We need an upper-body humanoid robot that shoots a bow, for our research on compliant handling and for an archery contest. We'll build two a year, for indoor use. It has a chest that leans and turns, a head with a camera and two arms, one to hold the bow and one to draw it. The shoulders and elbows must give at least 20 degrees either way when someone knocks an arm, faster than a controller can react, and the computer must read how far. Each hand should reach 450 mm sideways from the body's middle and carry 2.5 kg. The head should turn 75 degrees each way. The chest should lean 15 degrees in every direction facing ahead, and turn 30 degrees each way when upright.

The bow is a light one, 1.4 m long. It's borrowed, so no drilling. Its arrow window is a round taper, 58 mm wide at the front and 38 at the back. The arrow is 6 mm thick, 933 long and about 30 g, with three vanes 12 mm high. It should leave at 6 m/s or more. An operator may set the nock on the string. Everything stands on our lighting tripod, whose 16 mm spigot, 40 mm long, starts 998 mm above the floor. Please stay under 1.75 m without the bow, and under 11 kg with tripod and bow.

The chest has to house our small PC: 117 x 112 x 35 mm, two M3 holes 95 apart in its base, with its own 19 V adapter. The joints run from our bench supply, 12.6 V, limited at 30 A. I want an emergency stop on the floor, out of the arms' reach, and the joints must stay dead until someone resets them. When power goes, the chest mustn't fold more than 25 degrees forward, back or sideways, and a drawn arrow mustn't fly.

The designer's answer:

**What a shot and a full hand ask of the joints**

An arrow of 30 g at 6 m/s carries 0.5 J. A short draw of 100 mm, rising to 20 N, stores about 0.5 x 20 x 0.1 = 1 J, so half may be lost. At roughly 0.3 m from a shoulder axis, 20 N is 6 N m, for a second.

The payload is harsher. 2.5 kg is 24.5 N, and the bow hand lies 420 mm from its shoulder roll axis: 10.3 N m before the arm's own weight.

I choose closed bus servos with driver and encoder inside. The MX-106R gives 8.4 N m at stall and about 2.1 for long; the MX-64R gives 6 and 1.5. The smaller one has nothing left for the draw, so waist, shoulders, elbows and the left arm's twist get ten large servos. Neck, right forearm twist, wrist and release get five small ones. Holding the payload at full reach for long would need about 40 N m of stall torque at the shoulder alone. Such drives don't suit an 11 kg robot, so I put that shortfall to the buyer.

**A short waist in front of the column**

Separate pitch and roll stages would need another foot and fork, 88 + 48 = 136 mm. The head would still stay under 1.75 m, but every load would gain that lever on the pitch servo. Instead the two servos stand back to back with crossing axes, 1,090 mm above the floor. The yaw servo sits above them, under the chest.

The waist stands 88 mm ahead of the tripod's column. With feet on a radius of 562, the nearest tipping line is 562 x cos 60 = 281 mm from the column, so the robot's own weight stays well inside. But that weight stands 88 x cos 27.5 = 78 mm nearer the line in front, and a push of 8.4 x 9.81 x 0.203 / 1.28 = 13 N at the shoulders would tip it if the feet stood loose, or less with the arms held out ahead. So a printed PETG saddle goes over each foot, with two 5 mm screws into the floor. I allow for a shove of 100 N. The far foot lies 1.5 x 562 = 843 mm from the tipping line, so its saddle must hold 100 x 1.28 / 0.843 = 152 N, with the robot's weight left out. In a hall where nobody may drill, a 16 kg sandbag over each foot does it instead. Whether the tripod itself bears that shove is to be tested.

Two oil-filled shocks from base to chest floor carry part of the weight and damp it. A car shock's stiff coil would fight the yaw joint, which they bridge. These coils have 0.37 N/mm and are squeezed from 160 to 88 mm: 27 N each upright.

The base plate is printed PETG, 28 thick. A steel liner bonded into it takes the spigot and holds the set screws' threads.

**Joints that give before the controller knows**

Yielding by software is too slow for a knock, so seven joints get a real spring between horn and link. Coil springs in pairs would need pockets and guides. One flat TPU spring, 55 across and 8 thick, does it with four S-shaped spokes 3 mm wide. With a 6 mm cover the stack adds 14 mm.

I aim for 0.095 N m a degree. At 25 degrees that is 2.4 N m, just above the servo's lasting torque. There, four aluminium dogs meet pockets in the cover and carry the rest from metal to metal. The dogs belong to a crown whose eight legs pass through the spring and stand on the horn, so no horn screw is tightened on plastic. A magnet on the horn's axis faces an angle chip on a board fixed to the link. Joint angle is servo angle plus twist.

**Keeping the arm's weight off the springs**

A spring this soft can't also be the shoulder's bearing. Each shoulder's pitch servo sits in an inner channel, and an outer channel nests over it. The hub between spring and arm runs in a 30 x 42 x 7 bearing on the outer wall. The left upper arm's twist has a 30 x 37 x 4 bearing in a milled hanger that reaches round the spring. Arm forks hold their servos at both cheeks, one through the spring and one on an idler.

The channels stand between 6 mm floor and roof plates. The chest is 212 wide, 120 deep and 130 high, with the PC in front and the boards behind it.

**Two different arms**

The left arm must turn the bow about its length, so it has pitch, roll, upper-arm twist and elbow. The right hand must line up a shaft, which needs freedom near the hand: pitch, roll, elbow, then forearm twist, wrist and release, the last three without torsion springs.

The bow hand is a hollow nylon ball, 42 across, that sits in the window's taper. A clamp behind the window draws it in with two screws, and a 3 mm pin holds the clamp to the forearm rod. The bow needs no hole.

**Pushing the arrow instead of pulling the string**

Hooking the string, as people do, leaves the shaft to be carried and the nock to be aligned by something else. Here the right hand grips the shaft ahead of the bow, the operator sets the nock, and both arms push the arrow back. One hand then holds, aims and releases.

The shaft lies in a 60 degree vee under a rubber pad. An extension spring, stretched by 16 mm at 1.9 N/mm and with some 4 N of initial tension, keeps the finger shut: 35 N x 38 mm / 25 mm = 53 N at the pad. Pad and both flanks together bear about 160 N, so 20 N of string needs a mean friction of 0.13. The servo only opens the finger. The cock vane passes through a slot behind the vee. A second pad rests on the bow's rim at full draw, so that the hand doesn't jump across the vanes' path.

**When the power goes**

These servos have no brakes. Polyurethane buffers catch the chest at 20 degrees of pitch and of roll, and others end each arm's inward swing. The latching stop on the floor opens four transistors and a 35 A relay in series, and the rail stays dead until the left roof switch resets it. The PC has its own supply and keeps running.

**Made twice a year**

No tooling pays at this volume. Brackets are laser-cut 5052, mostly 3 mm, with an inner bend radius equal to the thickness. Fork hole patterns are drilled after bending, so both cheeks line up. Parts with seats, pockets or posts are mostly turned or milled from 6061. Springs are routed from sheet. Ball and clamp are sintered nylon, with holes that let the powder out of the ball.

**Leads, assembly and service**

Each servo has its own outlet, 3 A slow fuse and four-core lead, so no plug carries a neighbour's current. Leads hang in free loops, and slots in floor and roof let them in with plugs fitted.

Assembly runs from tripod and foot saddles to base, waist, chest floor, shoulders built on the bench, PC, roof and head. Shocks follow, then the left arm with its bow, the right arm, and last the arrow. Each spring's zero is recorded once its lead is plugged, the left arm's before the bow goes on.

**Check against the brief**

- Give of 20 degrees: met at 25 either way with the joint unloaded, except that a hanging arm meets its buffer after 8 degrees inward. Missed under load: a level arm or a drawn bow winds springs up to their stops or near them, with little or no give left that way. Spring rate and stop angle have to be worked out anew to leave 20 beyond any sag. Stiffer springs load the gears more: one that sags 10 under the draw's 6 N m passes on 6 x 30 / 10 = 18 after 20 more, against 8.4 at stall, so the drawn bow needs stronger shoulder drives too. The roll buffers must stay, since 20 degrees inward would bring a hanging arm into the base plate; outside a shot the controller carries the upper arms 12 outward instead, which leaves 12 + 8 = 20 before the buffer. The shot brings both to 7 inward, so its path has to be worked out anew. Missed too at the left elbow with the bow on: string and limb leave it 34 degrees in all, so 17 either way at best. The shot holds it 3 degrees from one end of that room, so a new length or angle of the forearm rod must leave it 20 either side of the shot's angles, and has to be worked out. The bow also stops the left arm's twist at 10 outward, so the controller must carry it at least 10 inward to leave 20; the model stands at 9.
- Reading the give: met up to the stops, by a board on each of the seven joints.
- Payload of 2.5 kg: missed at full reach, with 10.3 N m at the left shoulder and 24.5 x 0.575 = 14 N m about the waist's roll axis, against 8.4 at stall. For long, the load must stay within 2.1 / 24.5 = 86 mm of a large servo's axis and 61 mm of a small one's, less the arm's own share. The cure is stronger drives from waist to wrist, which may break the 11 kg; or would a lighter load, held close, do?
- Reach of 450 mm: met, 575 left and 523 right with level arms, and still 535 and 489 if a shoulder's spring sags by its full 25 degrees. How long the servos hold a level arm is to be tested. With the bow on, string and limb keep the left elbow between 46 and 80 degrees, so the left figure is without it.
- Head: met, 90 degrees each way.
- Chest: travel met, 20 degrees of lean, and 35 of turn when upright before the coils brush the lower fork. Lean and turn share that room. Holding a full lean is to be tested; with both arms level it is beyond the pitch servo, so the controller draws them in first.
- Arrow at 6 m/s: to be tested; I expect about 7.
- Bow undrilled: met, the ball is only clamped into the window's taper.
- PC: met, 117 mm in the 118 between floor and roof, on two M3 screws 95 apart.
- Spigot: met, 16 mm in a bore of 16.1, and 40 long in a liner of 41.
- Height: met, 1,553 mm at the camera, and below 1,750 with a hand raised in any lean.
- Mass: estimated at 8.4 to 9.3 kg; to be weighed. Where nobody may drill, the sandbags add 3 x 16 = 48 kg, which I don't count in the 11.
- Supply: about 20 A estimated for a draw, to be tested.
- Stop and reset: the circuit is meant to do both, to be tested; the station stands on the floor, below the arms' reach: it is 92 mm high, and a hanging hand stays above about 760 even in a full lean.
- Power loss: 20 degrees about each axis, plus the buffers' squeeze, which is to be tested. A diagonal fall can reach 28, which stays open: I ask the buyer whether the 25 holds there too. If so, catches and waist stops must move in, to hold each axis between the 15 it has to lean and 17.8, squeeze included (cos 17.8 squared = cos 25). The arrow's grip is also to be tested.

The model below doesn't have the new springs and stops, forearm rod, shot's path or stronger drives yet. It also stands with the left upper arm 4 degrees inward and the right one 10 outward, not yet at 12. The arms' give, the payload and the diagonal fall must be settled before I release it.

design.py (build123d, millimetres) builds the pieces and their assembly, and ends with product, the parts list, where each made piece names the folder of its shop programs. Part 1 of 4:

FILE: design.py
"""An archer humanoid torso with series elastic arms, on its tripod. It faces -y; left and right are its own."""

import math
from contextlib import contextmanager

from build123d import *


# Sheet, holes
T = 3  # frame sheet; all sheet is bent at a radius of its thickness
BEND_R = T
PLATE = 6  # chest floor and roof
M25, M3, M4, M5 = 2.5, 3, 4, 5
CLEAR25, CLEAR3, CLEAR4, CLEAR5 = 2.7, 3.4, 4.5, 5.5
HEAD25, HEAD25_DEPTH = 4.8, 2.7  # counterbore for M2.5
SINK25 = 5.6  # countersink for ISO 10642 M2.5
LEAD_IN = 0.4

# Dynamixel servos: z is the output axis, the tail points to -y, the origin lies in the middle of the case
BIG = {"half": 23, "tail": 52.1}  # MX-106R
SMALL = {"half": 20.5, "tail": 48.1}  # MX-64R
SERVO_W, SERVO_HEAD = 40.2, 13
RAISED_W, RAISED_H, RAISED_SHORT = 28, 3, 6  # the panel that stands above each flange
SIDE_X, SIDE_Y = 17.3, (4, -18, -40)  # M2.5 flange holes
TAIL_X, TAIL_IN = 11, 2.8
FLANGE_THREAD = 7
CENTRE_THREAD = (2.5, 9)  # the M3 in the output shaft, from the top of the pilot
HORN_D, HORN_T, HORN_UP, HORN_PCD, HORN_HOLES = 28, 4, 3, 22, 8
SEAT_DOWN = 1.5  # horn and idler seat, below the raised panel
PILOT_D, PILOT_H, PILOT_HOLE = 10, 2, 10.2
SOCKET, SOCKET_Y, PLUG_OUT = (5, 12.4, 5), -29, 1.5  # Molex SPOX, four poles at 2.5
WINDOW_GAP = 0.3
BIG_FLANGE, SMALL_FLANGE = BIG["half"] - RAISED_H, SMALL["half"] - RAISED_H
BIG_HORN, SMALL_HORN = BIG["half"] + HORN_UP, SMALL["half"] + HORN_UP

# Elastic joint
SPRING_D, SPRING_T, SPRING_RIM, SPRING_HUB_D = 55, 8, 4, 28
SPRING_RELIEF = 0.5  # hub and spokes stay clear of the cover
SPOKE_W = 3
SPOKE = ((13, 16), (17.1, 16), (19.9, 25), (18.9, 41), (17.6, 56), (20.3, 66))  # middle line: radius, angle
SPRING_BOSS_D, SPRING_BOSS_TOP, SPRING_SEAT = 14, 11.8, 4.5
RIM_PCD, RIM_HOLES, RIM_PILOT, RIM_CLEAR = 51, 6, 1.7, 2.4
COVER_T, COVER_H, COVER_BOSS_D, COVER_BORE = 3, 6, 38, 14.2
STACK = SPRING_T + COVER_H
MAGNET_D, MAGNET_H, MAGNET_SEAT_D = 6, 2.5, 6.1
CARRIER_D, CARRIER_STUD, CARRIER_TOP = 9.8, 7, STACK - 0.2
TOMMY_D, TOMMY_Z = 2, 6  # the cross hole by which the carrier is tightened
CROWN_D, CROWN_BORE, CROWN_T = 30, 14.6, 2
CROWN_LEG_D, CROWN_LEG_SEAT, CROWN_SHOULDER_D = 4.2, 4.1, 4.7
DOGS, DOG_TIP_D, DOG_HALF, DOG_R, DOG_PLAY = 4, 42, 9, 1.6, 0.3  # a dog's half width is in degrees
DOG_POCKET_DEPTH = CROWN_T + 0.2
TWIST_STOP = 25
CHIP_HOLE = 14
BOARD_T, INSULATOR_T = 1.6, 0.25
SENSOR_W, SENSOR_TAIL, SENSOR_PLUG = 29, 33.5, (5.2, -30)

# Tripod
COLUMN_Y, COLUMN_D, COLUMN_LOW, COLUMN_TOP = 88, 35, 107, 868
TUBE_D, TUBE_LOW, TUBE_TOP = 27, 640, 998
SPIGOT_D, SPIGOT_H, SPIGOT_FLAT = 16, 40, 7  # 16 mm lighting spigot
CLAMP_LOW, CLAMP_TOP, CLAMP_TURN = 830, 910, -22
SLEEVE_D, SLEEVE_LOW = 31, 930
LEG_D, LEG_TURN, LEG_PIVOT, FOOT_R, FOOT_D = 22, -2.5, (46, 440), 562, 24
STAY_PIVOT, STAY_ALONG, STAY_W, STAY_T = (42, 118), 378, 13, 3
RIVET_D, LUG_W, LUG_D = 5, 30, 46
LEG_RUN = (FOOT_R - LEG_PIVOT[0], FOOT_D / 2 - LEG_PIVOT[1])
LEG_L, LEG_DROP = math.hypot(*LEG_RUN), math.degrees(math.atan2(-LEG_RUN[1], LEG_RUN[0]))
STAY_RUN = tuple(leg + run * STAY_ALONG / LEG_L - hub for leg, run, hub in zip(LEG_PIVOT, LEG_RUN, STAY_PIVOT))
STAY_L, STAY_RISE = math.hypot(*STAY_RUN), math.degrees(math.atan2(STAY_RUN[1], STAY_RUN[0]))
SADDLE_L, SADDLE_W, SADDLE_T, SADDLE_SCREW = 74, 16, 8, 28
SADDLE_ROOF = FOOT_D / 2 * (1 + LEG_L / LEG_RUN[0]) + 0.4  # just above the foot, which slopes with its leg

# Base and waist
DECK = 1048  # top of the base plate
BASE_W, BASE_T, BASE_FRONT, BASE_SHOULDER, BASE_BACK, BASE_BACK_W = 156, 28, -40, 50, 110, 44
BASE_SLOPE_Y, BASE_SLOPE_DROP, RECESS = 28, 9, 9  # the step slopes at 45 degrees
BASE_SOCKET_D, BASE_EDGE, BASE_BLEND = 30, 2, 4
LINER_D, LINER_BORE, LINER_L = 24, SPIGOT_D + 0.1, DECK - BASE_SLOPE_DROP - TUBE_TOP
SET_SCREW_Z = (7.5, 14.5)  # above the mast's shoulder, both on the spigot's flat
PLATE_BOLTS, PLATE_BOLT_SINK = ((22, -29), (46, 11)), 7
WAIST_PLATE_W, WAIST_PLATE_BACK = 110, 20
WAIST_FORK_W, LOWER_REACH, UPPER_REACH = 28, 48, 68
UPPER_T = 4
CLIP_IN, CLIP_WEB, CLIP_EAR, CLIP_Y = 20.2, 4.5, 6, (-22, 10)
IDLER_WEB = 8.5  # the clip's web, which keeps the front cheek clear of the pitch servo's lead
RAIL_H = 3.2
PIVOT = DECK - RECESS + T + LOWER_REACH
WAIST_ROLL_Y = CLIP_IN + CLIP_WEB + RAIL_H + BIG_FLANGE
WAIST_IDLER_Y = -(CLIP_IN + IDLER_WEB + SEAT_DOWN + HORN_UP)
UPPER_SPAN = WAIST_ROLL_Y + BIG_HORN - WAIST_IDLER_Y
UPPER_MID = WAIST_IDLER_Y + UPPER_SPAN / 2
WAIST_LEAN = 20  # in pitch and in roll; buffers catch the chest there when the servos let go
PITCH_POST, PITCH_POST_D = (-sum(SIDE_Y[:2]) / 2, (CLIP_WEB + RAIL_H) / 2), 7.5  # above the pitch axis and behind the coupler's floor
PITCH_BUFFER_D, PITCH_BUFFER_BORE = 14, PITCH_POST_D + 0.1
CATCH = ((0, 0), (29, 0), (29, 6), (10, 12), (-9, 3))  # along the face that meets the buffer, and behind it
PITCH_POST_SEAT = Pos(BIG_FLANGE + T, -PITCH_POST[0], PITCH_POST[1]) * Rot(0, 90, 0)
PITCH_POST_RISE = math.degrees(math.atan2(PITCH_POST[0], CLIP_IN + PITCH_POST[1]))

# Chest
FLOOR_Z = PIVOT + UPPER_REACH + BIG_HORN + BIG_FLANGE
CHEST_W, CHEST_FRONT, CHEST_BACK = 180, -65, 55
SPACER_H, SPACER_X, SPACER_Y = 20, (60, 100), (-45, 33)
SIDE_H, SIDE_FRONT, SIDE_TIP, OUTER_X, INNER_X = 98, -45, 60, 106, 86.5
SIDE_BOLTS = ((68, -30), (68, 24))
SHOULDER_Y = -6
SHOULDER_Z = FLOOR_Z + PLATE + SPACER_H + SIDE_H / 2
ROOF_Z = SHOULDER_Z + SIDE_H / 2
CABLE_HOLE_D, FLOOR_CABLE_HOLE, ROOF_CABLE_HOLE = 14, (38, 40), (38, 30)
CABLE_SLOT = 4.5  # leads are laid in from the back with their plugs on
GROMMET_BORE, GROMMET_D, GROMMET_LIP = 10, 17, 1.5
TIE_W, TIE_T, TIE_HEAD = 2.5, 1, (3.6, 5, 4.7)
CORD_D, PAIR_D, PAIR_OFF, STOP_LEAD_D, PC_LEAD_D, CORD_TIE_Z = 7, 3.2, 1, 2.5, 2.5, 700
SERVO_LEAD_D, SENSOR_LEAD_D = 3, 2
SWITCH_AT, SWITCH_D, SWITCH_BUSH = (72, -57), 6, 10
PC_W, PC_H, PC_D, PC_R, PC_LID, PC_BACK, PC_HOLES = 112, 117, 35, 12, 2, -23, 95  # Intel NUC, two M3 in its base
PC_Z = (FLOOR_Z + PLATE + ROOF_Z) / 2
PC_PORT_Z, PC_USB, PC_CAMERA_USB, PC_JACK = 27, (-1, 40), (1, -8), (1, 24)  # side and height of each plug
LABEL = (90, 26, 0.2)
MOUNT_W, MOUNT_DEPTH, MOUNT_BOLT = 108, 23, (40, -7)
STANDOFF_D, STANDOFF_H = 4.2, 10
POWER_SIZE, POWER_HOLES, POWER_UP = (76, 82), ((33.5, -36.5), (11.5, 4), (11.5, 30)), 12
OUTLET_X, OUTLET_TOP, OUTLET_PITCH = 29.5, 36, 6.5
OUTLETS = {-1: ("neck tilt", "left shoulder pitch", "left springs", "left shoulder roll", "left arm twist", "left elbow", "waist roll", "waist pitch", "waist yaw"),
           1: ("neck pan", "right shoulder pitch", "right springs", "right shoulder roll", "right elbow", "right forearm twist", "right wrist", "release", "bus")}
POWER_PLUGS = {"supply": (0, -35), "reset": (-24, -37), "roof stop": (14, -37), "stop": (23.5, -37),
               **{name: (side * OUTLET_X, OUTLET_TOP - k * OUTLET_PITCH) for side, names in OUTLETS.items() for k, name in enumerate(names)}}
XT60_POLE, SUPPLY_AT = 3.6, (480, -560, 4)  # the supply plug lies on the floor
DC_SOCKET_AT, DC_SOCKET = (520, -560, 5), (10, 30)  # the socket for the computer's own adapter lies beside it
STOP_AT, STOP_BOX, STOP_BASE_H, STOP_BOX_H, STOP_H, STOP_GLAND = (440, -400), 68, 27, 53, 92, 24  # the stop station in the supply cord, beyond the arms' reach
BUS_SIZE, BUS_HOLES, BUS_UP = (60, 22), 51, -42
BUS_PLUGS = {"usb": (15, 1), "bus": (-17, 0)}  # JST PH, five poles and four
BEARING_D, BEARING_OD, BEARING_B = 30, 42, 7  # 6806
SHOULDER_BEARING = {"od": BEARING_OD, "width": BEARING_B, "ball": 3, "balls": 22}
RING_D, RING_H, RING_PCD, RING_SCREWS, RING_BORE = 56, 8, 49, 4, 39
RING_SEAT_D = BEARING_OD - 0.01  # M7 seat for the 6806 bearing
HUB_L, HUB_COLLAR_D, HUB_COLLAR, HUB_BORE, HUB_PILOT = 11.5, 33, 2, 11, 1.5
HUB_SEAT_D = BEARING_D + 0.005  # k5 seat for the 6806 bearing
HUB_PILOT_D = (COVER_BORE - 0.1, CHIP_HOLE - 0.2)  # in the cover and in the fork
PITCH_SERVO_X = INNER_X - T - BIG_FLANGE

# Shocks
SHOCK_LOW, SHOCK_HIGH = (44, -33), (78, 42)
CLEVIS_W, CLEVIS_H, CLEVIS_L, CLEVIS_PIN, CLEVIS_HOLE = 20, 18, 12, 13, 3.1
SHOCK_LOW_Z, SHOCK_HIGH_Z = DECK - RECESS + T + CLEVIS_PIN, FLOOR_Z - CLEVIS_PIN
SHOCK_L = math.dist((*SHOCK_LOW, SHOCK_LOW_Z), (*SHOCK_HIGH, SHOCK_HIGH_Z))
SHOCK_BALL, SHOCK_EYE_D, SHOCK_EYE_W, SHOCK_ROD, SHOCK_D, SHOCK_BORE = 8, 11, 4, 5, 17, 14
SHOCK_MOUTH, SHOCK_CAP, SHOCK_THREAD = 66, SHOCK_L - 25, 6
SHOCK_GUIDE, SHOCK_ROOM, PISTON_Z, PISTON_T = 5, 8.5, 99, 3  # the rod's guide, the depth of the cap's oil room, the piston
SHOCK_OUT, SHOCK_IN = PISTON_Z - SHOCK_MOUTH - SHOCK_GUIDE, 40
COIL_D, COIL_WIRE, COIL_LOW, COIL_TOP, COIL_TURNS = 26, 1.6, 22, 110, 12
COIL_FREE, COIL_RATE = 160, 0.37  # long and soft: each shock pushes with 27 N upright, and 16 to 42 N over its stroke

# Neck
NECK_Y = -15
SMALL_FORK_W, SMALL_REACH = 28, 38
HEAD_BRACKET_W, HEAD_REACH = 30, SMALL["tail"] + 7
CAMERA_MOUNT_H, CAMERA_BACK, CAMERA_SCREWS = 42, 7, 16
CAMERA_D, CAMERA_H, CAMERA_NECK = 28, 34, 9

# Arms
ARM_FORK_W, ARM_REACH = 30, 40
ARM_SPAN = 2 * BIG_HORN + STACK
FOOT_W, FOOT_REACH = 32, 88
ROLL_STOP = -8  # where the upper arm's buffer meets the shoulder's fork, and catches the arm's recoil
BUFFER_D, BUFFER_BORE, BUFFER_POST_D, BUFFER_FOOT, BUFFER_Y = 20, 12.1, 12, 5, sum(SIDE_Y[1:]) / 2
BUFFER_X = (-BUFFER_Y * math.cos(math.radians(ROLL_STOP)) - (ARM_FORK_W + BUFFER_D) / 2) / math.sin(math.radians(-ROLL_STOP)) - SIDE_X
WAIST_BUFFER_X = ((WAIST_FORK_W + BUFFER_D) / 2 - BUFFER_Y * math.sin(math.radians(WAIST_LEAN))) / math.cos(math.radians(WAIST_LEAN)) - SIDE_X
BUFFER_POINTS = [(0, y - BUFFER_Y) for y in SIDE_Y[1:]]
SPOOL_L, SPOOL_D, SPOOL_BORE, FLANGE_T = 18, 14, 6, 4
TWIST_H, TWIST_W, TWIST_BACK, PRONG_X, PRONG_END = 72, 32, -45, 21, -51
TWIST_FRONT = 27
TWIST_TOP = BIG_FLANGE + T - TWIST_H
TWIST_STAY_X, TWIST_STAY_W = 27, 30
TWIST_BEARING = {"od": 37, "width": 4, "ball": 1.6, "balls": 30}  # 6706
TWIST_SEAT_D, TWIST_SHOULDER_D, TWIST_SHOULDER_H, TWIST_WASHER_T = BEARING_D - 0.02, 32, 3.5, 1.5
TWIST_COVER_H = TWIST_SHOULDER_H + TWIST_BEARING["width"]
TWIST_EXTRA = TWIST_COVER_H + TWIST_WASHER_T - COVER_H
TWIST_RACE_Z = BIG_HORN + SPRING_T + TWIST_SHOULDER_H
HANGER_W, HANGER_BORE, HANGER_LIP_D, HANGER_LEG, HANGER_ARCH = 44, TWIST_BEARING["od"] + 0.03, 35.2, -30, 34
HANGER_RELIEF, HANGER_TOP, HANGER_SEAT = TWIST_RACE_Z + 1.8, TWIST_RACE_Z + TWIST_BEARING["width"] + 1, 39.5
ROD_L, ROD_D, ROD_NECK = 94, 10, (10, 14)
BALL_D, BALL_WALL, BALL_HOLE = 42, 2, 3
PIN_D, PIN_L, PIN_BACK = 3, 18, 29  # the cross pin through bow clamp and rod
ADAPTER_T, ADAPTER_Y = 8.5, (-22, 15)
RELEASE_AT = (71, -20)  # release axis, from the wrist axis
HAND_HALF, HAND_END, HAND_GUARD = 21.5, 95, 25
ARROW_D, ARROW_Y, ARROW_Z, ARROW_NOCK, ARROW_TIP, ARROW_POINT = 6, -6, 43, -325, 608, 36
NOCK_SLOT, NOCK_DEPTH, NOCK_TURN = 2.4, 7, -37
VANE_START, VANE_L, VANE_H = -315, 76, 12
JAW_X, JAW_BACK, JAW_STEP, JAW_FACE, JAW_UNDER, JAW_TOP = (-21, 33), -30, -14.6, ARROW_Y - 0.5, 30, 51
VEE_ANGLE, VANE_SLOT, VANE_FLOOR, JAW_SEAT = 60, 4, ARROW_Y - 18, 30
FLARE_W, FLARE_L = 10, 16
ANCHOR_W, ANCHOR_T, ANCHOR_Z, ANCHOR_TOP, ANCHOR_R = 10, 8, 66, 76, 6.5  # the post whose pad lies on the bow at full draw
FINGER_X, FINGER_TOP, PAD_T, PAD_H, PAD_SQUEEZE = (15, 35), 48, 8, 8, 1
FINGER_FACE = ARROW_Y + ARROW_D / 2 + PAD_T - PAD_SQUEEZE
FINGER_HOOK, PLATE_HOOK, HOOK_HOLE, HOOK_EAR = (40, -9.5), (8, 27), 3, 4.5  # from the release axis and from the wrist axis
CLOSER_D, CLOSER_WIRE, CLOSER_TURNS, CLOSER_FREE = 10, 1.2, 16, 37  # 1.9 N/mm: 35 N shut, 61 N wide open
CLOSER_EYES = (Vector(PLATE_HOOK[1] - RELEASE_AT[1], PLATE_HOOK[0] - RELEASE_AT[0], SMALL_FLANGE + T / 2), Vector(*FINGER_HOOK, SMALL_HORN + T / 2))
CLOSER_PLAY = (HOOK_HOLE - CLOSER_WIRE) / 2 - 0.4
CLOSER_L = (CLOSER_EYES[1] - CLOSER_EYES[0]).length - 2 * CLOSER_PLAY

# Bow: its origin is the middle of the ball hand, its limbs bend toward +y
WINDOW_D, WINDOW_Y, BOW_MID = 64, (-23, 15), -36
LIMB_ROOT, LIMB_SEAT, LIMB_W, LIMB_T = 114, 25, 19, 8
LIMB = ((-2, LIMB_ROOT), (23, 229), (62, 344), (114, 459), (164, 564))  # middle line: y, z
TIP = ((162, 560, 23, 17), (175, 589, 24, 18), (183, 617, 26, 18), (186, 645, 27, 17), (183, 672, 24, 14), (179, 698, 15, 9))  # y, z, width, depth
GRIP = ((-2, BOW_MID - LIMB_ROOT, 25, 24), (-2, -125, 31, 40), (-4, -100, 33, 43), (-8, -75, 32, 38), (-11, -50, 28, 27), (-6, -25, 29, 26))
GRIP_SLOTS, GRIP_SLOT_W, GRIP_CORE = ((-6, -40, 11), (-8, -56, 15), (-5, -80, 25)), 8, 16  # y, z and length of the hollows in both sides, and the wall between them
LIMB_FLEX = 10  # as far as a limb bends about its root
STRING_Y, STRING_Z, STRING_D = 200, 645, 2.5
BEAD_Z, BEAD_D, BEAD_L = -37, 5, 4  # the nocking point, just above the nock
WINDOW_CONE, THROAT_Y = 17, 10  # the window's taper, in which the ball sits
BALL_BACK, BALL_ROOM = 12, -7
BOW_CLAMP_D, BOW_CLAMP_T, BOW_CLAMP_BOSS, BOW_SCREWS = 54, 5, 35, 26
BALL_SPIN, BALL_LOCK, BOW_SWING, BOW_LEAN = -88, 83, -7, 30
BOW_ON_BALL = Rot(-BALL_LOCK, 0, 0) * Rot(0, 0, BOW_SWING) * Rot(-BOW_LEAN, 0, 0)
WINDOW_AXIS = Rot(-90, 0, 0)
DRAW_SKEW = -9  # the string is drawn this far out of the bow's plane, so that the arrow passes beside the grip

POSE = {"left shoulder pitch": 7, "left shoulder roll": -4, "left arm twist": -9, "left elbow": 60,
        "right shoulder pitch": 31, "right shoulder roll": 10, "right elbow": 7, "right forearm twist": 64, "right wrist": 30}
SPREAD = {"left shoulder roll": 30, "left elbow": -10, "right shoulder roll": 40}


# Outlines and hole patterns that many pieces share
def circle_points(d, count, start=0):
    return [(d / 2 * math.cos(a), d / 2 * math.sin(a)) for a in (math.radians(start + 360 * k / count) for k in range(count))]


def both_sides(points):
    return [(side * x, y) for x, y in points for side in (-1, 1)]


def side_holes(rows=SIDE_Y):
    return both_sides([(SIDE_X, y) for y in rows])


def tail_holes(size):
    return both_sides([(TAIL_X, TAIL_IN - size["tail"])])


HORN_POINTS = circle_points(HORN_PCD, HORN_HOLES)
RIM_POINTS = circle_points(RIM_PCD, RIM_HOLES)
RING_POINTS = circle_points(RING_PCD, RING_SCREWS, 45)
CHEST_SERVO_ROWS = SIDE_Y[1:]
POWER_POINTS = both_sides(POWER_HOLES)
BUS_POINTS = both_sides([(BUS_HOLES / 2, 0)])
BOW_POINTS = both_sides([(BOW_SCREWS / 2, 0)])
LOW = (Align.CENTER, Align.CENTER, Align.MIN)


def frame(origin=(0, 0, 0), z=(0, 0, 1), y=(0, 1, 0)):
    return Location(Plane(origin, x_dir=Vector(y).cross(Vector(z)), z_dir=z))


def block(x, y, z, mode=Mode.ADD):
    """A box between two limits on each axis."""
    with Locations((min(x), min(y), min(z))):
        Box(abs(x[1] - x[0]), abs(y[1] - y[0]), abs(z[1] - z[0]), align=Align.MIN, mode=mode)


def disc(d, low, high, mode=Mode.ADD):
    with Locations((0, 0, low)):
        Cylinder(d / 2, high - low, align=LOW, mode=mode)


def holes(points, d, at=Location(), depth=None):
    with Locations(*[at * Pos(x, y) for x, y in points]):
        Hole(d / 2, depth)


def horn_holes(centre, at=Location(), depth=None, d=CLEAR25):
    """The Robotis horn pattern: eight M2.5 on a circle of 22, round a centre hole."""
    holes(HORN_POINTS, d, at, depth)
    holes([(0, 0)], centre, at, depth)


def half_section(*corners):
    """What is revolved about z: radius, height."""
    with BuildSketch(Plane.XZ) as section:
        Polygon(*corners, align=None)
    return section.sketch


def u_section(low, high, web, tip, plane=Plane.YZ, t=T):
    """A strip bent twice: outer faces of the cheeks at low and high, outer face of the web at web, cheeks ending at tip."""
    far = 2 * abs(web - tip) + 4 * t
    with BuildSketch(plane) as section:
        with Locations((web - math.copysign(far / 2, web - tip), (low + high) / 2)):
            RectangleRounded(far, high - low, 2 * t)
            RectangleRounded(far - 2 * t, high - low - 2 * t, t, mode=Mode.SUBTRACT)
        with Locations(((web + tip) / 2, (low + high) / 2)):
            Rectangle(abs(web - tip), high - low, mode=Mode.INTERSECT)
    return section.sketch


def tongue(width, reach, at=Location()):
    """A strip from y = reach that ends round about the origin."""
    with BuildSketch(at) as outline:
        Circle(width / 2)
        with Locations((0, reach / 2)):
            Rectangle(width, abs(reach))
    return outline.sketch


def servo_window(size, at=Location()):
    """Room for a servo's raised panel and horn."""
    return tongue(RAISED_W + 2 * WINDOW_GAP, RAISED_SHORT - WINDOW_GAP - size["tail"], at)


def web_face(reach, along=0):
    """The middle of a bracket's web, seen from outside."""
    return frame((0, reach, along), z=(0, math.copysign(1, reach), 0), y=(0, 0, 1))


# Base and waist
def make_base_plate():
    with BuildPart() as plate:
        with BuildSketch() as plan:
            half = [(BASE_W / 2, BASE_FRONT), (BASE_W / 2, BASE_SHOULDER), (BASE_BACK_W / 2, BASE_BACK)]  # tapers to the socket
            Polygon(*half, *[(-x, y) for x, y in reversed(half)], align=None)
            fillet(plan.vertices(), 6)
        extrude(amount=-BASE_T)
        chamfer(plate.edges().group_by(Axis.Z)[0], BASE_EDGE)
        with BuildSketch(Plane.YZ):
            Polygon((BASE_SLOPE_Y, 0), (BASE_SLOPE_Y + BASE_SLOPE_DROP, -BASE_SLOPE_DROP), (BASE_BACK, -BASE_SLOPE_DROP), (BASE_BACK, 0), align=None)
        extrude(amount=BASE_W, both=True, mode=Mode.SUBTRACT)
        block((-WAIST_PLATE_W / 2 - 0.2, WAIST_PLATE_W / 2 + 0.2), (BASE_FRONT, WAIST_PLATE_BACK + 0.2), (-RECESS, 0), Mode.SUBTRACT)
        with Locations((0, COLUMN_Y)):
            disc(BASE_SOCKET_D, TUBE_TOP - DECK, -BASE_T)
            disc(LINER_D + 0.2, TUBE_TOP - DECK, 0, Mode.SUBTRACT)
        fillet(plate.edges().filter_by(GeomType.CIRCLE).filter_by_position(Axis.Z, -BASE_T, -BASE_T).sort_by(SortBy.RADIUS)[-1], BASE_BLEND)
        holes([(0, z) for z in SET_SCREW_Z], M5 + 0.2, frame((0, COLUMN_Y + BASE_SOCKET_D / 2, TUBE_TOP - DECK), z=(0, 1, 0), y=(0, 0, 1)), BASE_SOCKET_D / 2)
        holes([(0, 0)], CLEAR5)
        holes(both_sides(PLATE_BOLTS), CLEAR4)
        holes(both_sides(PLATE_BOLTS), 13, Pos(0, 0, -BASE_T), PLATE_BOLT_SINK)
        with BuildSketch(Plane.XY.offset(-RECESS)):  # traps for the clevises' nuts
            with Locations(*both_sides([SHOCK_LOW])):
                RegularPolygon(3.75, 6, major_radius=False)
        extrude(amount=-5.4, mode=Mode.SUBTRACT)
        holes(both_sides([SHOCK_LOW]), 5, Pos(0, 0, -RECESS), 7.5)  # room for their screws' tips
        holes(HORN_POINTS, 4, Pos(0, 0, -RECESS), 2)  # and for those of the fork
    return plate.part


def make_socket_liner():
    """Bonded into the base plate. It takes the tripod's 16 mm lighting spigot, and carries the threads of both set screws."""
    bore, outer = LINER_BORE / 2, LINER_D / 2
    with BuildPart() as liner:
        revolve(half_section((bore + LEAD_IN, 0), (outer, 0), (outer, LINER_L - LEAD_IN), (outer - LEAD_IN, LINER_L), (bore, LINER_L), (bore, LEAD_IN)))
        holes([(0, z) for z in SET_SCREW_Z], M5, frame((0, outer, 0), z=(0, 1, 0), y=(0, 0, 1)), outer)
    return liner.part


def make_foot_saddle():
    """Holds a tripod foot down, with two screws into the floor. x points outward along the leg, z = 0 is the floor. Printed on its side, so that no layers are pulled apart."""
    room = FOOT_D / 2 + 0.3
    with BuildPart() as saddle:
        block((0, SADDLE_W), (-SADDLE_L / 2, SADDLE_L / 2), (0, SADDLE_T))
        block((0, SADDLE_W), (-room - SADDLE_T, room + SADDLE_T), (0, SADDLE_ROOF + SADDLE_T))
        block((0, SADDLE_W), (-room, room), (0, SADDLE_ROOF), Mode.SUBTRACT)
        holes([(SADDLE_W / 2, y) for y in (-SADDLE_SCREW, SADDLE_SCREW)], CLEAR5)
    return saddle.part


def make_waist_plate():
    with BuildPart() as plate:
        block((-WAIST_PLATE_W / 2, WAIST_PLATE_W / 2), (BASE_FRONT, WAIST_PLATE_BACK), (0, T))
        fillet(plate.edges().filter_by(Axis.Z), 2)
        horn_holes(CLEAR5, d=M25)
        holes(both_sides([SHOCK_LOW]), CLEAR4)
        holes(both_sides(PLATE_BOLTS), M4)
    return plate.part


def fork(span, reach, width, horn_hole, web_hole, web_offset=0, t=T):
    """A U that straddles a servo: the axis is z, the horn cheek is on top, the web lies at +y."""
    with BuildPart() as bracket:
        extrude(u_section(-span / 2 - t, span / 2 + t, reach, -width / 2, t=t), amount=width / 2, both=True)
        extrude(tongue(width, reach), amount=span, both=True, mode=Mode.INTERSECT)
        horn_holes(horn_hole, Pos(0, 0, span / 2), 2 * T)
        horn_holes(PILOT_HOLE, Pos(0, 0, -span / 2), 2 * T)
        horn_holes(web_hole, web_face(reach, web_offset), 2 * T)
    return bracket.part


def make_lower_waist_fork():
    """Two catches on the back of the idler's cheek meet the pitch buffer, one at each end of its swing."""
    with BuildPart() as bracket:
        add(fork(2 * BIG_HORN, LOWER_REACH, WAIST_FORK_W, PILOT_HOLE, CLEAR5))
        with BuildSketch(Plane.XY.offset(-BIG_HORN - T)) as catches:
            for side in (-1, 1):
                with Locations(Rot(0, 0, side * WAIST_LEAN - PITCH_POST_RISE) * Pos(0, side * PITCH_BUFFER_D / 2)):
                    Polygon(*[(along, side * back) for along, back in CATCH[::side]], align=None)
            fillet(catches.vertices(), 2)
            Circle(WAIST_FORK_W / 2, mode=Mode.SUBTRACT)
        extrude(amount=T)
    return bracket.part


def make_upper_waist_fork():
    return fork(UPPER_SPAN, UPPER_REACH, WAIST_FORK_W, PILOT_HOLE, PILOT_HOLE, -UPPER_MID, UPPER_T)


def waist_clasp(web):
    """Two ears that take the pitch servo by its flanges, under a web."""
    block((-BIG_FLANGE - T, BIG_FLANGE + T), CLIP_Y, (-CLIP_EAR, web))
    block((-BIG_FLANGE, BIG_FLANGE), CLIP_Y, (-CLIP_EAR, 0), Mode.SUBTRACT)
    holes([(CLIP_IN - SIDE_X, y) for y in SIDE_Y[:2]], CLEAR25, Rot(0, 90, 0))


def make_waist_clip():
    with BuildPart() as clip:
        waist_clasp(IDLER_WEB)
        holes([(0, 0)], M3)  # takes the cap of the roll idler
    return clip.part


def make_waist_coupler():
    with BuildPart() as coupler:
        waist_clasp(CLIP_WEB + RAIL_H)
        block((-RAISED_W / 2 - WINDOW_GAP, RAISED_W / 2 + WINDOW_GAP), CLIP_Y, (CLIP_WEB, CLIP_WEB + RAIL_H), Mode.SUBTRACT)
        holes(side_holes(SIDE_Y[:2]), CLEAR25)
        holes(side_holes(SIDE_Y[:2]), HEAD25, depth=HEAD25_DEPTH)
        with Locations(PITCH_POST_SEAT):
            disc(PITCH_POST_D, 0, SPRING_T)
        chamfer(coupler.edges().sort_by(Axis.X)[-1], LEAD_IN)
    return coupler.part


def make_pitch_buffer():
    return tube(PITCH_BUFFER_D, (PITCH_BUFFER_D - PITCH_BUFFER_BORE) / 2, 0, SPRING_T)


def make_shock_clevis():
    with BuildPart() as clevis:
        block((-CLEVIS_W / 2, CLEVIS_W / 2), (-CLEVIS_L / 2, CLEVIS_L / 2), (0, CLEVIS_H))
        block((T - CLEVIS_W / 2, CLEVIS_W / 2 - T), (-CLEVIS_L, CLEVIS_L), (T, CLEVIS_H), Mode.SUBTRACT)
        holes([(0, 0)], CLEAR4)
        holes([(-CLEVIS_PIN, 0)], CLEVIS_HOLE, Rot(0, 90, 0))
    return clevis.part


# Chest
def chest_plate(size, servo_y, cable_hole):
    """What floor and roof share: a window and holes for one servo, and the holes of sides and computer mount."""
    block((-CHEST_W / 2, CHEST_W / 2), (CHEST_FRONT, CHEST_BACK), (0, PLATE))
    fillet(edges().filter_by(Axis.Z), 3)
    servo = Pos(0, servo_y) * Rot(0, 0, 180)
    extrude(servo_window(size, servo), amount=PLATE, mode=Mode.SUBTRACT)
    holes(side_holes(CHEST_SERVO_ROWS) + tail_holes(size), CLEAR25, servo)
    holes(both_sides([*SIDE_BOLTS, MOUNT_BOLT]), CLEAR3)
    for x, y in both_sides([cable_hole]):
        holes([(x, y)], CABLE_HOLE_D)
        block((x - CABLE_SLOT / 2, x + CABLE_SLOT / 2), (y, CHEST_BACK), (0, PLATE), Mode.SUBTRACT)


def make_chest_floor():
    with BuildPart() as floor:
        chest_plate(BIG, 0, FLOOR_CABLE_HOLE)
        holes(both_sides([SHOCK_HIGH]), M4)
    return floor.part


def make_chest_roof():
    with BuildPart() as roof:
        chest_plate(SMALL, NECK_Y, ROOF_CABLE_HOLE)
        holes(both_sides([SWITCH_AT]), SWITCH_D + 0.2)
    return roof.part


def make_chest_spacer():
    with BuildPart() as spacer:
        block(SPACER_X, SPACER_Y, (-SPACER_H / 2, SPACER_H / 2))
        fillet(spacer.edges().filter_by(Axis.Z), 4)
        holes(SIDE_BOLTS, CLEAR3 + 0.2)
    return spacer.part


def chest_side(height, web, bolt):
    """A channel about the shoulder's axis, which is y; x points to the robot's front."""
    extrude(u_section(-height / 2, height / 2, web, SIDE_TIP, Plane.YZ.offset(SHOULDER_Y - CHEST_BACK)), amount=CHEST_BACK - SIDE_FRONT, dir=(1, 0, 0))
    holes([(SHOULDER_Y - y, x) for x, y in SIDE_BOLTS], bolt)


def make_outer_chest_side():
    with BuildPart() as side:
        chest_side(SIDE_H, OUTER_X, CLEAR3)
        holes([(0, 0)], RING_BORE, web_face(OUTER_X), 2 * T)
        holes(RING_POINTS, M25, web_face(OUTER_X), 2 * T)
    return side.part


def make_inner_chest_side():
    with BuildPart() as side:
        chest_side(SIDE_H - 2 * T, INNER_X, M3)
        servo = frame((0, INNER_X, 0), z=(0, 1, 0), y=(1, 0, 0))
        extrude(servo_window(BIG, servo), amount=-T, mode=Mode.SUBTRACT)
        holes(side_holes() + tail_holes(BIG), CLEAR25, servo, 2 * T)
    return side.part


def make_computer_mount():
    """A channel between floor and roof, with the computer before it and the boards behind it."""
    height = ROOF_Z - FLOOR_Z - PLATE
    with BuildPart() as mount:
        extrude(u_section(-height / 2, height / 2, PC_BACK, PC_BACK + MOUNT_DEPTH), amount=MOUNT_W / 2, both=True)
        holes(both_sides([MOUNT_BOLT]), M3)
        holes([(0, -PC_HOLES / 2), (0, PC_HOLES / 2)], CLEAR3, web_face(PC_BACK), 2 * T)
        holes(POWER_POINTS, STANDOFF_D, web_face(PC_BACK, POWER_UP), 2 * T)
        holes(BUS_POINTS, STANDOFF_D, web_face(PC_BACK, BUS_UP), 2 * T)
    return mount.part


def make_bearing_ring():
    with BuildPart() as ring:
        revolve(half_section((RING_SEAT_D / 2 + LEAD_IN, 0), (RING_D / 2, 0), (RING_D / 2, RING_H - LEAD_IN), (RING_D / 2 - LEAD_IN, RING_H), (RING_BORE / 2, RING_H),
                             (RING_BORE / 2, BEARING_B), (RING_SEAT_D / 2, BEARING_B), (RING_SEAT_D / 2, LEAD_IN)))
        holes(RING_POINTS, CLEAR25)
        holes(RING_POINTS, HEAD25, Pos(0, 0, RING_H), T)
    return ring.part


def make_shoulder_hub():
    """One pilot centres it in the spring cover, the other in the fork's web."""
    bore, seat, collar, inner, outer = (d / 2 for d in (HUB_BORE, HUB_SEAT_D, HUB_COLLAR_D, *HUB_PILOT_D))
    low, high = -HUB_PILOT, HUB_L + HUB_PILOT
    with BuildPart() as hub:
        revolve(half_section((bore, low), (inner - LEAD_IN, low), (inner, low + LEAD_IN), (inner, 0), (seat - LEAD_IN, 0), (seat, LEAD_IN), (seat, HUB_L - HUB_COLLAR),
                             (collar, HUB_L - HUB_COLLAR), (collar, HUB_L), (outer, HUB_L), (outer, high - LEAD_IN), (outer - LEAD_IN, high), (bore, high)))
        holes(HORN_POINTS, CLEAR25)
    return hub.part


def make_hub_washer():
    """Between cover and inner ring, so that the bearing also takes a pull on the arm."""
    with BuildPart() as washer:
        disc(HUB_COLLAR_D, 0, HUB_L - HUB_COLLAR - BEARING_B)
        Hole(BEARING_D / 2 + 0.05)
    return washer.part


def circuit_board(size, points):
    with BuildPart() as board:
        with BuildSketch():
            RectangleRounded(*size, 2)
        extrude(amount=BOARD_T)
        holes(points, 3.2)
    return board.part


def make_power_board():
    return circuit_board(POWER_SIZE, POWER_POINTS)


def make_bus_board():
    return circuit_board(BUS_SIZE, BUS_POINTS)


# Elastic joint
def spoke():
    """One S from the hub to the rim."""
    points = [Vector(r, 0).rotate(Axis.Z, angle) for r, angle in SPOKE]
    with BuildSketch() as outline:
        with BuildLine():
            run = Line(points[0], points[1])
            for point in points[2:]:
                run = TangentArc(run @ 1, point, tangent=run % 1)
            Line(run @ 1, run @ 1 + (run % 1) * (SPRING_RIM + 0.5))
            offset(amount=SPOKE_W / 2)
        make_face()
    return outline.sketch


def make_torsion_spring():
    with BuildPart() as spring:
        with BuildSketch():
            add(spoke())
            mirror(about=Plane.XZ)
            mirror(about=Plane.YZ)
            Circle(SPRING_HUB_D / 2)
        extrude(amount=SPRING_T - SPRING_RELIEF)
        with BuildSketch():
            Circle(SPRING_D / 2)
            Circle(SPRING_D / 2 - SPRING_RIM, mode=Mode.SUBTRACT)
        extrude(amount=SPRING_T)
        disc(SPRING_BOSS_D, 0, SPRING_BOSS_TOP)
        horn_holes(PILOT_D, d=CROWN_LEG_SEAT)
        holes(HORN_POINTS, HEAD25, Pos(0, 0, SPRING_T), SPRING_T - SPRING_SEAT)
        holes(RIM_POINTS, RIM_PILOT)
    return spring.part


def dog_outline(half=DOG_HALF, play=0):
    """A disc with four dogs. Their flanks point at the axis, so that dog and pocket meet flat."""
    with BuildSketch() as outline:
        with PolarLocations(0, DOGS, 180 / DOGS):
            Polygon((0, 0), *[tuple(Vector(DOG_TIP_D, 0).rotate(Axis.Z, angle))[:2] for angle in (-half, half)], align=None)
        Circle(DOG_TIP_D / 2 + play, mode=Mode.INTERSECT)
        Circle(CROWN_D / 2 + play)
        fillet([corner for corner in outline.vertices() if abs(corner.Y) > DOG_R], DOG_R)
    return outline.sketch


def dog_pockets():
    return dog_outline(DOG_HALF + TWIST_STOP, DOG_PLAY)


def make_stop_crown():
    """Its eight legs stand on the horn, through the spring's hub, so no screw is tightened on polyurethane. Its dogs end the twist, and carry the torque from there on."""
    with BuildPart() as crown:
        extrude(Pos(0, 0, SPRING_T) * dog_outline(), amount=CROWN_T, dir=(0, 0, 1))
        with Locations(*HORN_POINTS):
            disc(CROWN_LEG_D, 0, SPRING_SEAT)
            disc(CROWN_SHOULDER_D, SPRING_SEAT, SPRING_T)
        holes([(0, 0)], CROWN_BORE)
        with Locations((0, 0, SPRING_T + CROWN_T)), Locations(*HORN_POINTS):
            CounterSinkHole(CLEAR25 / 2, SINK25 / 2, counter_sink_angle=90)
    return crown.part


def cover_flange():
    """What both covers share. The crown's dogs swing in the pockets underneath."""
    disc(SPRING_D, 0, COVER_T)
    horn_holes(COVER_BORE, d=M25)
    holes(RIM_POINTS, RIM_CLEAR)
    extrude(dog_pockets(), amount=DOG_POCKET_DEPTH, dir=(0, 0, 1), mode=Mode.SUBTRACT)


def make_spring_cover():
    with BuildPart() as cover:
        disc(COVER_BOSS_D, 0, COVER_H)
        cover_flange()
    return cover.part


def make_twist_cover():
    """Its boss is the seat of the 6706 bearing."""
    with BuildPart() as cover:
        disc(TWIST_SEAT_D, 0, TWIST_COVER_H)
        chamfer(cover.edges().sort_by(Axis.Z)[-1], LEAD_IN)
        disc(TWIST_SHOULDER_D, 0, TWIST_SHOULDER_H)
        cover_flange()
    return cover.part


def make_twist_washer():
    """Under the fork's web, it clamps the inner ring."""
    with BuildPart() as washer:
        disc(TWIST_SHOULDER_D, 0, TWIST_WASHER_T)
        horn_holes(CHIP_HOLE)
    return washer.part


def make_twist_hanger():
    """Reaches from the twist servo's tail round the spring, and holds the bearing that carries elbow, forearm and bow. Its origin is the servo's."""
    foot, half = BIG_FLANGE + T, HANGER_W / 2
    with BuildPart() as hanger:
        extrude(tongue(HANGER_W, PRONG_END, Pos(0, 0, HANGER_RELIEF)), amount=HANGER_TOP - HANGER_RELIEF)
        disc(HANGER_W, TWIST_RACE_Z, HANGER_RELIEF)
        block((-half, half), (PRONG_END, HANGER_LEG), (foot, HANGER_RELIEF))
        block((-RAISED_W / 2 - WINDOW_GAP, RAISED_W / 2 + WINDOW_GAP), (PRONG_END, HANGER_LEG), (foot, HANGER_ARCH), Mode.SUBTRACT)
        disc(HANGER_BORE, TWIST_RACE_Z, TWIST_RACE_Z + TWIST_BEARING["width"], Mode.SUBTRACT)
        holes([(0, 0)], HANGER_LIP_D)
        holes(side_holes(SIDE_Y[2:]), CLEAR25)
        holes(side_holes(SIDE_Y[2:]), HEAD25, Pos(0, 0, HANGER_TOP), HANGER_TOP - HANGER_SEAT)
    return hanger.part


def magnet_carrier(extra):
    """It takes the place of the horn's centre screw, backs the spring's boss and turns the magnet with the horn. z = 0 is the horn's face."""
    tip, top, stud, body = PILOT_H - CARRIER_STUD, CARRIER_TOP + extra, M3 / 2, CARRIER_D / 2
    with BuildPart() as carrier:
        revolve(half_section((0, tip), (stud - LEAD_IN, tip), (stud, tip + LEAD_IN), (stud, PILOT_H), (body - LEAD_IN, PILOT_H), (body, PILOT_H + LEAD_IN),
                             (body, top - LEAD_IN), (body - LEAD_IN, top), (0, top)))
        holes([(0, 0)], TOMMY_D, Pos(0, 0, TOMMY_Z) * Rot(0, 90, 0))
        disc(MAGNET_SEAT_D, top - MAGNET_H, top, Mode.SUBTRACT)
    return carrier.part


def make_magnet_carrier():
    return magnet_carrier(0)


def make_long_magnet_carrier():
    return magnet_carrier(HUB_L)


def make_twist_magnet_carrier():
    return magnet_carrier(TWIST_EXTRA)


def make_board_insulator():
    """Keeps the board's tracks off the link."""
    with BuildPart() as film:
        disc(SENSOR_W, 0, INSULATOR_T)
        horn_holes(CHIP_HOLE)
    return film.part


def make_sensor_board():
    with BuildPart() as board:
        extrude(tongue(SENSOR_W, -SENSOR_TAIL), amount=BOARD_T)
        holes(HORN_POINTS, CLEAR25)
    return board.part


# Arms
def make_arm_fork():
    return fork(ARM_SPAN, ARM_REACH, ARM_FORK_W, CHIP_HOLE, CHIP_HOLE)


def make_small_fork():
    return fork(2 * SMALL_HORN, SMALL_REACH, SMALL_FORK_W, PILOT_HOLE, PILOT_HOLE)


def tail_bracket(size, reach, width):
    """A U on the four tail holes of a servo."""
    outer = size["half"] - RAISED_H + T
    extrude(u_section(-outer, outer, -reach, RAISED_SHORT - WINDOW_GAP - size["tail"]), amount=width / 2, both=True)
    holes(tail_holes(size), CLEAR25)


def make_servo_foot():
    with BuildPart() as foot:
        tail_bracket(BIG, FOOT_REACH, FOOT_W)
        horn_holes(PILOT_HOLE, web_face(-FOOT_REACH), 2 * T)
    return foot.part


def buffer_stop(reach):
    """On two flange holes of a servo; its post carries a buffer, reach further out. The origin lies between the holes."""
    back, half, post = RAISED_W / 2 + WINDOW_GAP - SIDE_X, BUFFER_POINTS[0][1] + 4, BUFFER_POST_D / 2 + 1
    with BuildPart() as stop:
        with BuildSketch() as plan:
            side = [(back, half), (4, half), (reach + post, post)]
            Polygon(*[(x, -y) for x, y in side], *reversed(side), align=None)
            fillet(plan.vertices(), 2)
        extrude(amount=BUFFER_FOOT)
        with Locations((reach, 0)):
            disc(BUFFER_POST_D, 0, BUFFER_FOOT + SPRING_T)
        chamfer(stop.edges().sort_by(Axis.Z)[-1], LEAD_IN)
        holes(BUFFER_POINTS, CLEAR25)
        holes(BUFFER_POINTS, HEAD25, Pos(0, 0, BUFFER_FOOT), HEAD25_DEPTH)
    return stop.part


def make_roll_stop():
    return buffer_stop(BUFFER_X)


def make_waist_stop():
    return buffer_stop(WAIST_BUFFER_X)


def make_roll_buffer():
    return tube(BUFFER_D, (BUFFER_D - BUFFER_BORE) / 2, 0, SPRING_T)


def make_arm_spool():
    pilot, rim, waist = PILOT_D / 2, HORN_D / 2, SPOOL_D / 2
    half = [(SPOOL_BORE / 2, -PILOT_H), (pilot - LEAD_IN, -PILOT_H), (pilot, LEAD_IN - PILOT_H), (pilot, 0), (rim, 0), (rim, FLANGE_T), (waist, FLANGE_T)]
    with BuildPart() as spool:
        revolve(half_section(*half, *[(r, SPOOL_L - z) for r, z in reversed(half)]))
        holes(HORN_POINTS, M25)
    return spool.part


def make_nut_ring():
    """Piloted in a servo foot's web, it takes the eight screws of the fork beyond."""
    pilot, bore, rim = PILOT_D / 2, SPOOL_BORE / 2, HORN_D / 2
    with BuildPart() as ring:
        revolve(half_section((bore, -PILOT_H), (pilot - LEAD_IN, -PILOT_H), (pilot, LEAD_IN - PILOT_H), (pilot, 0), (rim, 0), (rim, FLANGE_T), (bore, FLANGE_T)))
        holes(HORN_POINTS, M25)
    return ring.part

def make_twist_frame():
    """A C that hangs from the spool and carries the twist servo by its horn-side flange."""
    bend = TWIST_FRONT - T - BEND_R
    with BuildPart() as bracket:
        extrude(u_section(TWIST_TOP, BIG_FLANGE + T, TWIST_FRONT, bend), amount=TWIST_W / 2, both=True)
        extrude(tongue(TWIST_W, bend, Pos(0, 0, TWIST_TOP)), amount=T)
        with BuildSketch(Plane.XY.offset(BIG_FLANGE)):
            half = [(PRONG_X, PRONG_END), (PRONG_X, 9), (TWIST_W / 2, bend - 2), (TWIST_W / 2, bend)]
            Polygon(*half, *[(-x, y) for x, y in reversed(half)], align=None)
        extrude(amount=T)
        extrude(tongue(RAISED_W + 2 * WINDOW_GAP, PRONG_END, Pos(0, 0, BIG_FLANGE)), amount=T, mode=Mode.SUBTRACT)
        holes(side_holes(), CLEAR25, Pos(0, 0, BIG_FLANGE), 2 * T)
        horn_holes(PILOT_HOLE, Pos(0, 0, TWIST_TOP), 2 * T)
    return bracket.part


def make_twist_stay():
    """A channel from the spool's screws to the twist servo's rear flange."""
    top, bend = TWIST_TOP + T, T + BEND_R - TWIST_STAY_X
    with BuildPart() as stay:
        extrude(u_section(top, -BIG_FLANGE, -TWIST_STAY_X, bend, Plane.XZ.offset(-TWIST_STAY_W / 2)), amount=TWIST_STAY_W / 2 - TWIST_BACK, dir=(0, -1, 0))
        block((-TWIST_STAY_X, 0), (TWIST_BACK, -TWIST_STAY_W / 2), (top, top + 8), Mode.SUBTRACT)
        extrude(tongue(TWIST_STAY_W, -bend, Pos(0, 0, top) * Rot(0, 0, 90)), amount=T)
        block((bend, -RAISED_W / 2 - WINDOW_GAP), (TWIST_BACK, TWIST_STAY_W / 2), (-BIG_FLANGE - T, -BIG_FLANGE))
        holes([(-SIDE_X, y) for y in SIDE_Y[1:]], CLEAR25)
        horn_holes(PILOT_HOLE, Pos(0, 0, top), 2 * T)
    return stay.part


def make_forearm_rod():
    pilot, rod = PILOT_D / 2, ROD_D / 2
    with BuildPart() as forearm:
        revolve(half_section((0, -PILOT_H), (pilot - LEAD_IN, -PILOT_H), (pilot, LEAD_IN - PILOT_H), (pilot, 0), (HORN_D / 2, 0), (HORN_D / 2, FLANGE_T),
                             (SPOOL_D / 2, FLANGE_T), (SPOOL_D / 2, ROD_NECK[0]), (rod, ROD_NECK[1]), (rod, ROD_L - LEAD_IN), (rod - LEAD_IN, ROD_L), (0, ROD_L)))
        holes(HORN_POINTS, M25)
        holes([(0, 0)], PIN_D, Rot(0, 0, BALL_SPIN) * Pos(0, 0, ROD_L - PIN_BACK) * Rot(0, 90, 0))
    return forearm.part


def make_ball_hand():
    """A ball with a hollow, pierced front. It sits in the taper of the bow's window, and the rod enters it from -z."""
    r, window = BALL_D / 2, BOW_ON_BALL * WINDOW_AXIS
    with BuildPart() as ball:
        Sphere(r)
        Sphere(r - BALL_WALL, mode=Mode.SUBTRACT)
        with Locations(window):
            disc(BALL_D, BALL_ROOM, r)
            disc(2 * BALL_D, BALL_BACK, 2 * r, Mode.SUBTRACT)
        Sphere(r, mode=Mode.INTERSECT)
        for lean, count in ((0, 1), (20, 6), (38, 6)):
            for turn in range(0, 360, 360 // count):
                holes([(0, 0)], BALL_HOLE, Rot(0, 0, turn + 1.5 * lean) * Rot(0, lean, 0) * Pos(0, 0, r), 2 * BALL_WALL)
        disc(ROD_D + 0.2, -r, 0, Mode.SUBTRACT)
        disc(6, 0, r / 2, Mode.SUBTRACT)  # lets the powder out
        holes(BOW_POINTS, 2.7, window * Pos(0, 0, BALL_BACK), BALL_BACK - BALL_ROOM - 1)
    return ball.part


def window_radius(y):
    return (BALL_D / 2 - y * math.sin(math.radians(WINDOW_CONE))) / math.cos(math.radians(WINDOW_CONE))


def make_bow_clamp():
    """Pinned on the rod behind the bow's window. Its two screws draw the ball into the taper, so the bow needs no holes. Its origin is the ball's."""
    window, back = BOW_ON_BALL * WINDOW_AXIS, WINDOW_Y[1]
    with BuildPart() as clamp:
        disc(PIN_L, -BOW_CLAMP_BOSS, 0)
        with Locations(window):
            disc(BOW_CLAMP_D, -BALL_D, back, Mode.SUBTRACT)
            disc(BOW_CLAMP_D, back, back + BOW_CLAMP_T)
            disc(2 * window_radius(THROAT_Y) - 0.5, BALL_BACK + 0.5, back)
        holes([(0, 0)], ROD_D + 0.2)
        holes(BOW_POINTS, 3.8, window)
        holes([(0, 0)], PIN_D + 0.3, Pos(0, 0, -PIN_BACK) * Rot(0, 90, 0))
    return clamp.part


def make_forearm_adapter():
    """Joins the back of the twist servo to a servo foot. z = 0 lies on the foot's web."""
    with BuildPart() as adapter:
        block((-PRONG_X, PRONG_X), ADAPTER_Y, (0, ADAPTER_T))
        block((-RAISED_W / 2 - WINDOW_GAP, RAISED_W / 2 + WINDOW_GAP), ADAPTER_Y, (ADAPTER_T - RAIL_H, ADAPTER_T), Mode.SUBTRACT)
        holes(HORN_POINTS, M25)
        holes(side_holes(SIDE_Y[:2]), CLEAR25)
        holes(side_holes(SIDE_Y[:2]), HEAD25, depth=HEAD25_DEPTH)
    return adapter.part


def hand_plate(end):
    """Ties the release servo to the wrist servo's side. The origin is the wrist's axis."""
    x, y = RELEASE_AT
    start, release = RAISED_W / 2 + WINDOW_GAP, Pos(x, y) * Rot(0, 0, -90)
    with BuildSketch() as outline:
        Polygon((start, SIDE_Y[2] - 4), (start + 8, SIDE_Y[2] - 4), (start + 14, y - HAND_HALF), (end, y - HAND_HALF), (end, y + HAND_HALF),
                (start + 14, y + HAND_HALF), (start + 8, SIDE_Y[0] + 4), (start, SIDE_Y[0] + 4), align=None)
    extrude(outline.sketch, amount=T)
    extrude(servo_window(SMALL, release), amount=T, mode=Mode.SUBTRACT)
    holes([(SIDE_X, row) for row in SIDE_Y], CLEAR25)
    holes(side_holes(), CLEAR25, release)


def make_rear_hand_plate():
    x, y = PLATE_HOOK
    with BuildPart() as plate:
        hand_plate(HAND_END - T - BEND_R)
        with BuildSketch():  # the ear for the finger's spring
            start, top = RAISED_W / 2 + WINDOW_GAP, SIDE_Y[0] + 4
            Polygon((start, top), (start + 8, top), (start + 8, top + 4), (x + HOOK_EAR, y - 5), (x + HOOK_EAR, y + HOOK_EAR), (x - HOOK_EAR, y + HOOK_EAR),
                    (x - HOOK_EAR, y - 6), (start - 2, top + 4), align=None)
        extrude(amount=T)
        holes([PLATE_HOOK], HOOK_HOLE)
    return plate.part


def make_front_hand_plate():
    y, bend = RELEASE_AT[1], HAND_END - T - BEND_R
    with BuildPart() as plate:
        hand_plate(bend)
        extrude(u_section(-2 * HAND_GUARD, T, HAND_END, bend, Plane.XZ.offset(-y)), amount=HAND_HALF, both=True)  # a guard over the servo's end
        block((bend, HAND_END), (y - HAND_HALF, y + HAND_HALF), (-2 * HAND_GUARD, T - HAND_GUARD), Mode.SUBTRACT)
        fillet(plate.edges().filter_by(Axis.X).group_by(Axis.Z)[0], 10)
        holes([(0, 0), *both_sides([(7, 3), (7, -3)])], CLEAR3, frame((HAND_END, y, -14), z=(1, 0, 0), y=(0, 0, 1)), T + 1)
    return plate.part


def anchor_outline():
    """The jaw's back with its post, in x and z."""
    (rear, front), post = JAW_X, JAW_X[0] + ANCHOR_W
    with BuildSketch() as outline:
        Polygon((rear, JAW_TOP - T), (front, JAW_TOP - T), (front, JAW_TOP), (post, JAW_TOP), (post, ANCHOR_TOP), (rear, ANCHOR_TOP), align=None)
        fillet(outline.vertices().sort_by_distance((post, JAW_TOP))[0], ANCHOR_R)
    return outline.sketch


def make_arrow_jaw():
    """The shaft lies in a vee; the slot behind it lets the cock vane through, and is flared where the vane comes in. The post anchors the hand on the bow."""
    half = math.radians(VEE_ANGLE / 2)
    apex = ARROW_Y - ARROW_D / 2 / math.sin(half)
    wide = (JAW_FACE - apex) * math.tan(half)
    with BuildPart() as jaw:
        with BuildSketch(Plane.YZ.offset(JAW_X[0])):
            Polygon((JAW_BACK, SMALL["half"]), (JAW_STEP, SMALL["half"]), (JAW_STEP, JAW_UNDER), (JAW_FACE, JAW_UNDER), (JAW_FACE, ARROW_Z - wide),
                    (apex, ARROW_Z), (JAW_FACE, ARROW_Z + wide), (JAW_FACE, JAW_TOP), (JAW_BACK, JAW_TOP), align=None)
        extrude(amount=JAW_X[1] - JAW_X[0])
        with BuildSketch(Plane.XZ.offset(-JAW_BACK)):
            add(anchor_outline())
        extrude(amount=ANCHOR_T, dir=(0, 1, 0))
        block(JAW_X, (VANE_FLOOR, JAW_FACE), (ARROW_Z - VANE_SLOT / 2, ARROW_Z + VANE_SLOT / 2), Mode.SUBTRACT)
        with BuildSketch(Plane.XZ.offset(-JAW_FACE)):
            with Locations((JAW_X[0], ARROW_Z)):
                Polygon((0, -FLARE_W / 2), (FLARE_L, -VANE_SLOT / 2), (FLARE_L, VANE_SLOT / 2), (0, FLARE_W / 2), align=None)
        extrude(amount=JAW_FACE - VANE_FLOOR, dir=(0, -1, 0), mode=Mode.SUBTRACT)
        holes(side_holes(SIDE_Y[1:2]), CLEAR25)
        holes(side_holes(SIDE_Y[1:2]), HEAD25, Pos(0, 0, JAW_TOP), JAW_TOP - JAW_SEAT)
    return jaw.part


def make_release_finger():
    """A lever on the release horn; the pad on its flange presses the arrow into the jaw, and is low enough for the other two vanes to pass. z = 0 lies on the horn."""
    bend, top = FINGER_FACE - BEND_R, FINGER_TOP - SMALL_HORN
    with BuildPart() as finger:
        with BuildSketch():
            Circle(HORN_D / 2)
            ear = FINGER_HOOK[0] + HOOK_EAR
            Polygon((0, -HORN_D / 2), (ear, -HORN_D / 2), (ear, bend - 4), (FINGER_X[1], bend - 4), (FINGER_X[1], bend), (FINGER_X[0], bend), (FINGER_X[0], bend - 2),
                    (0, bend - 2), align=None)
        extrude(amount=T)
        extrude(u_section(0, 2 * top, FINGER_FACE + T, bend, Plane.YZ.offset(FINGER_X[0])), amount=FINGER_X[1] - FINGER_X[0], dir=(1, 0, 0))
        block(FINGER_X, (bend, FINGER_FACE + T), (top, 2 * top), Mode.SUBTRACT)
        horn_holes(PILOT_HOLE)
        holes([FINGER_HOOK], HOOK_HOLE)
    return finger.part


def make_finger_pad():
    with BuildPart() as pad:
        with BuildSketch():
            SlotOverall(FINGER_X[1] - FINGER_X[0], PAD_H)  # round ends lead the vanes past
        extrude(amount=PAD_T)
    return pad.part


# Head
def make_head_bracket():
    with BuildPart() as bracket:
        tail_bracket(SMALL, HEAD_REACH, HEAD_BRACKET_W)
        holes(both_sides([(CAMERA_SCREWS / 2, 0)]), 3.1, web_face(-HEAD_REACH), 2 * T)
    return bracket.part
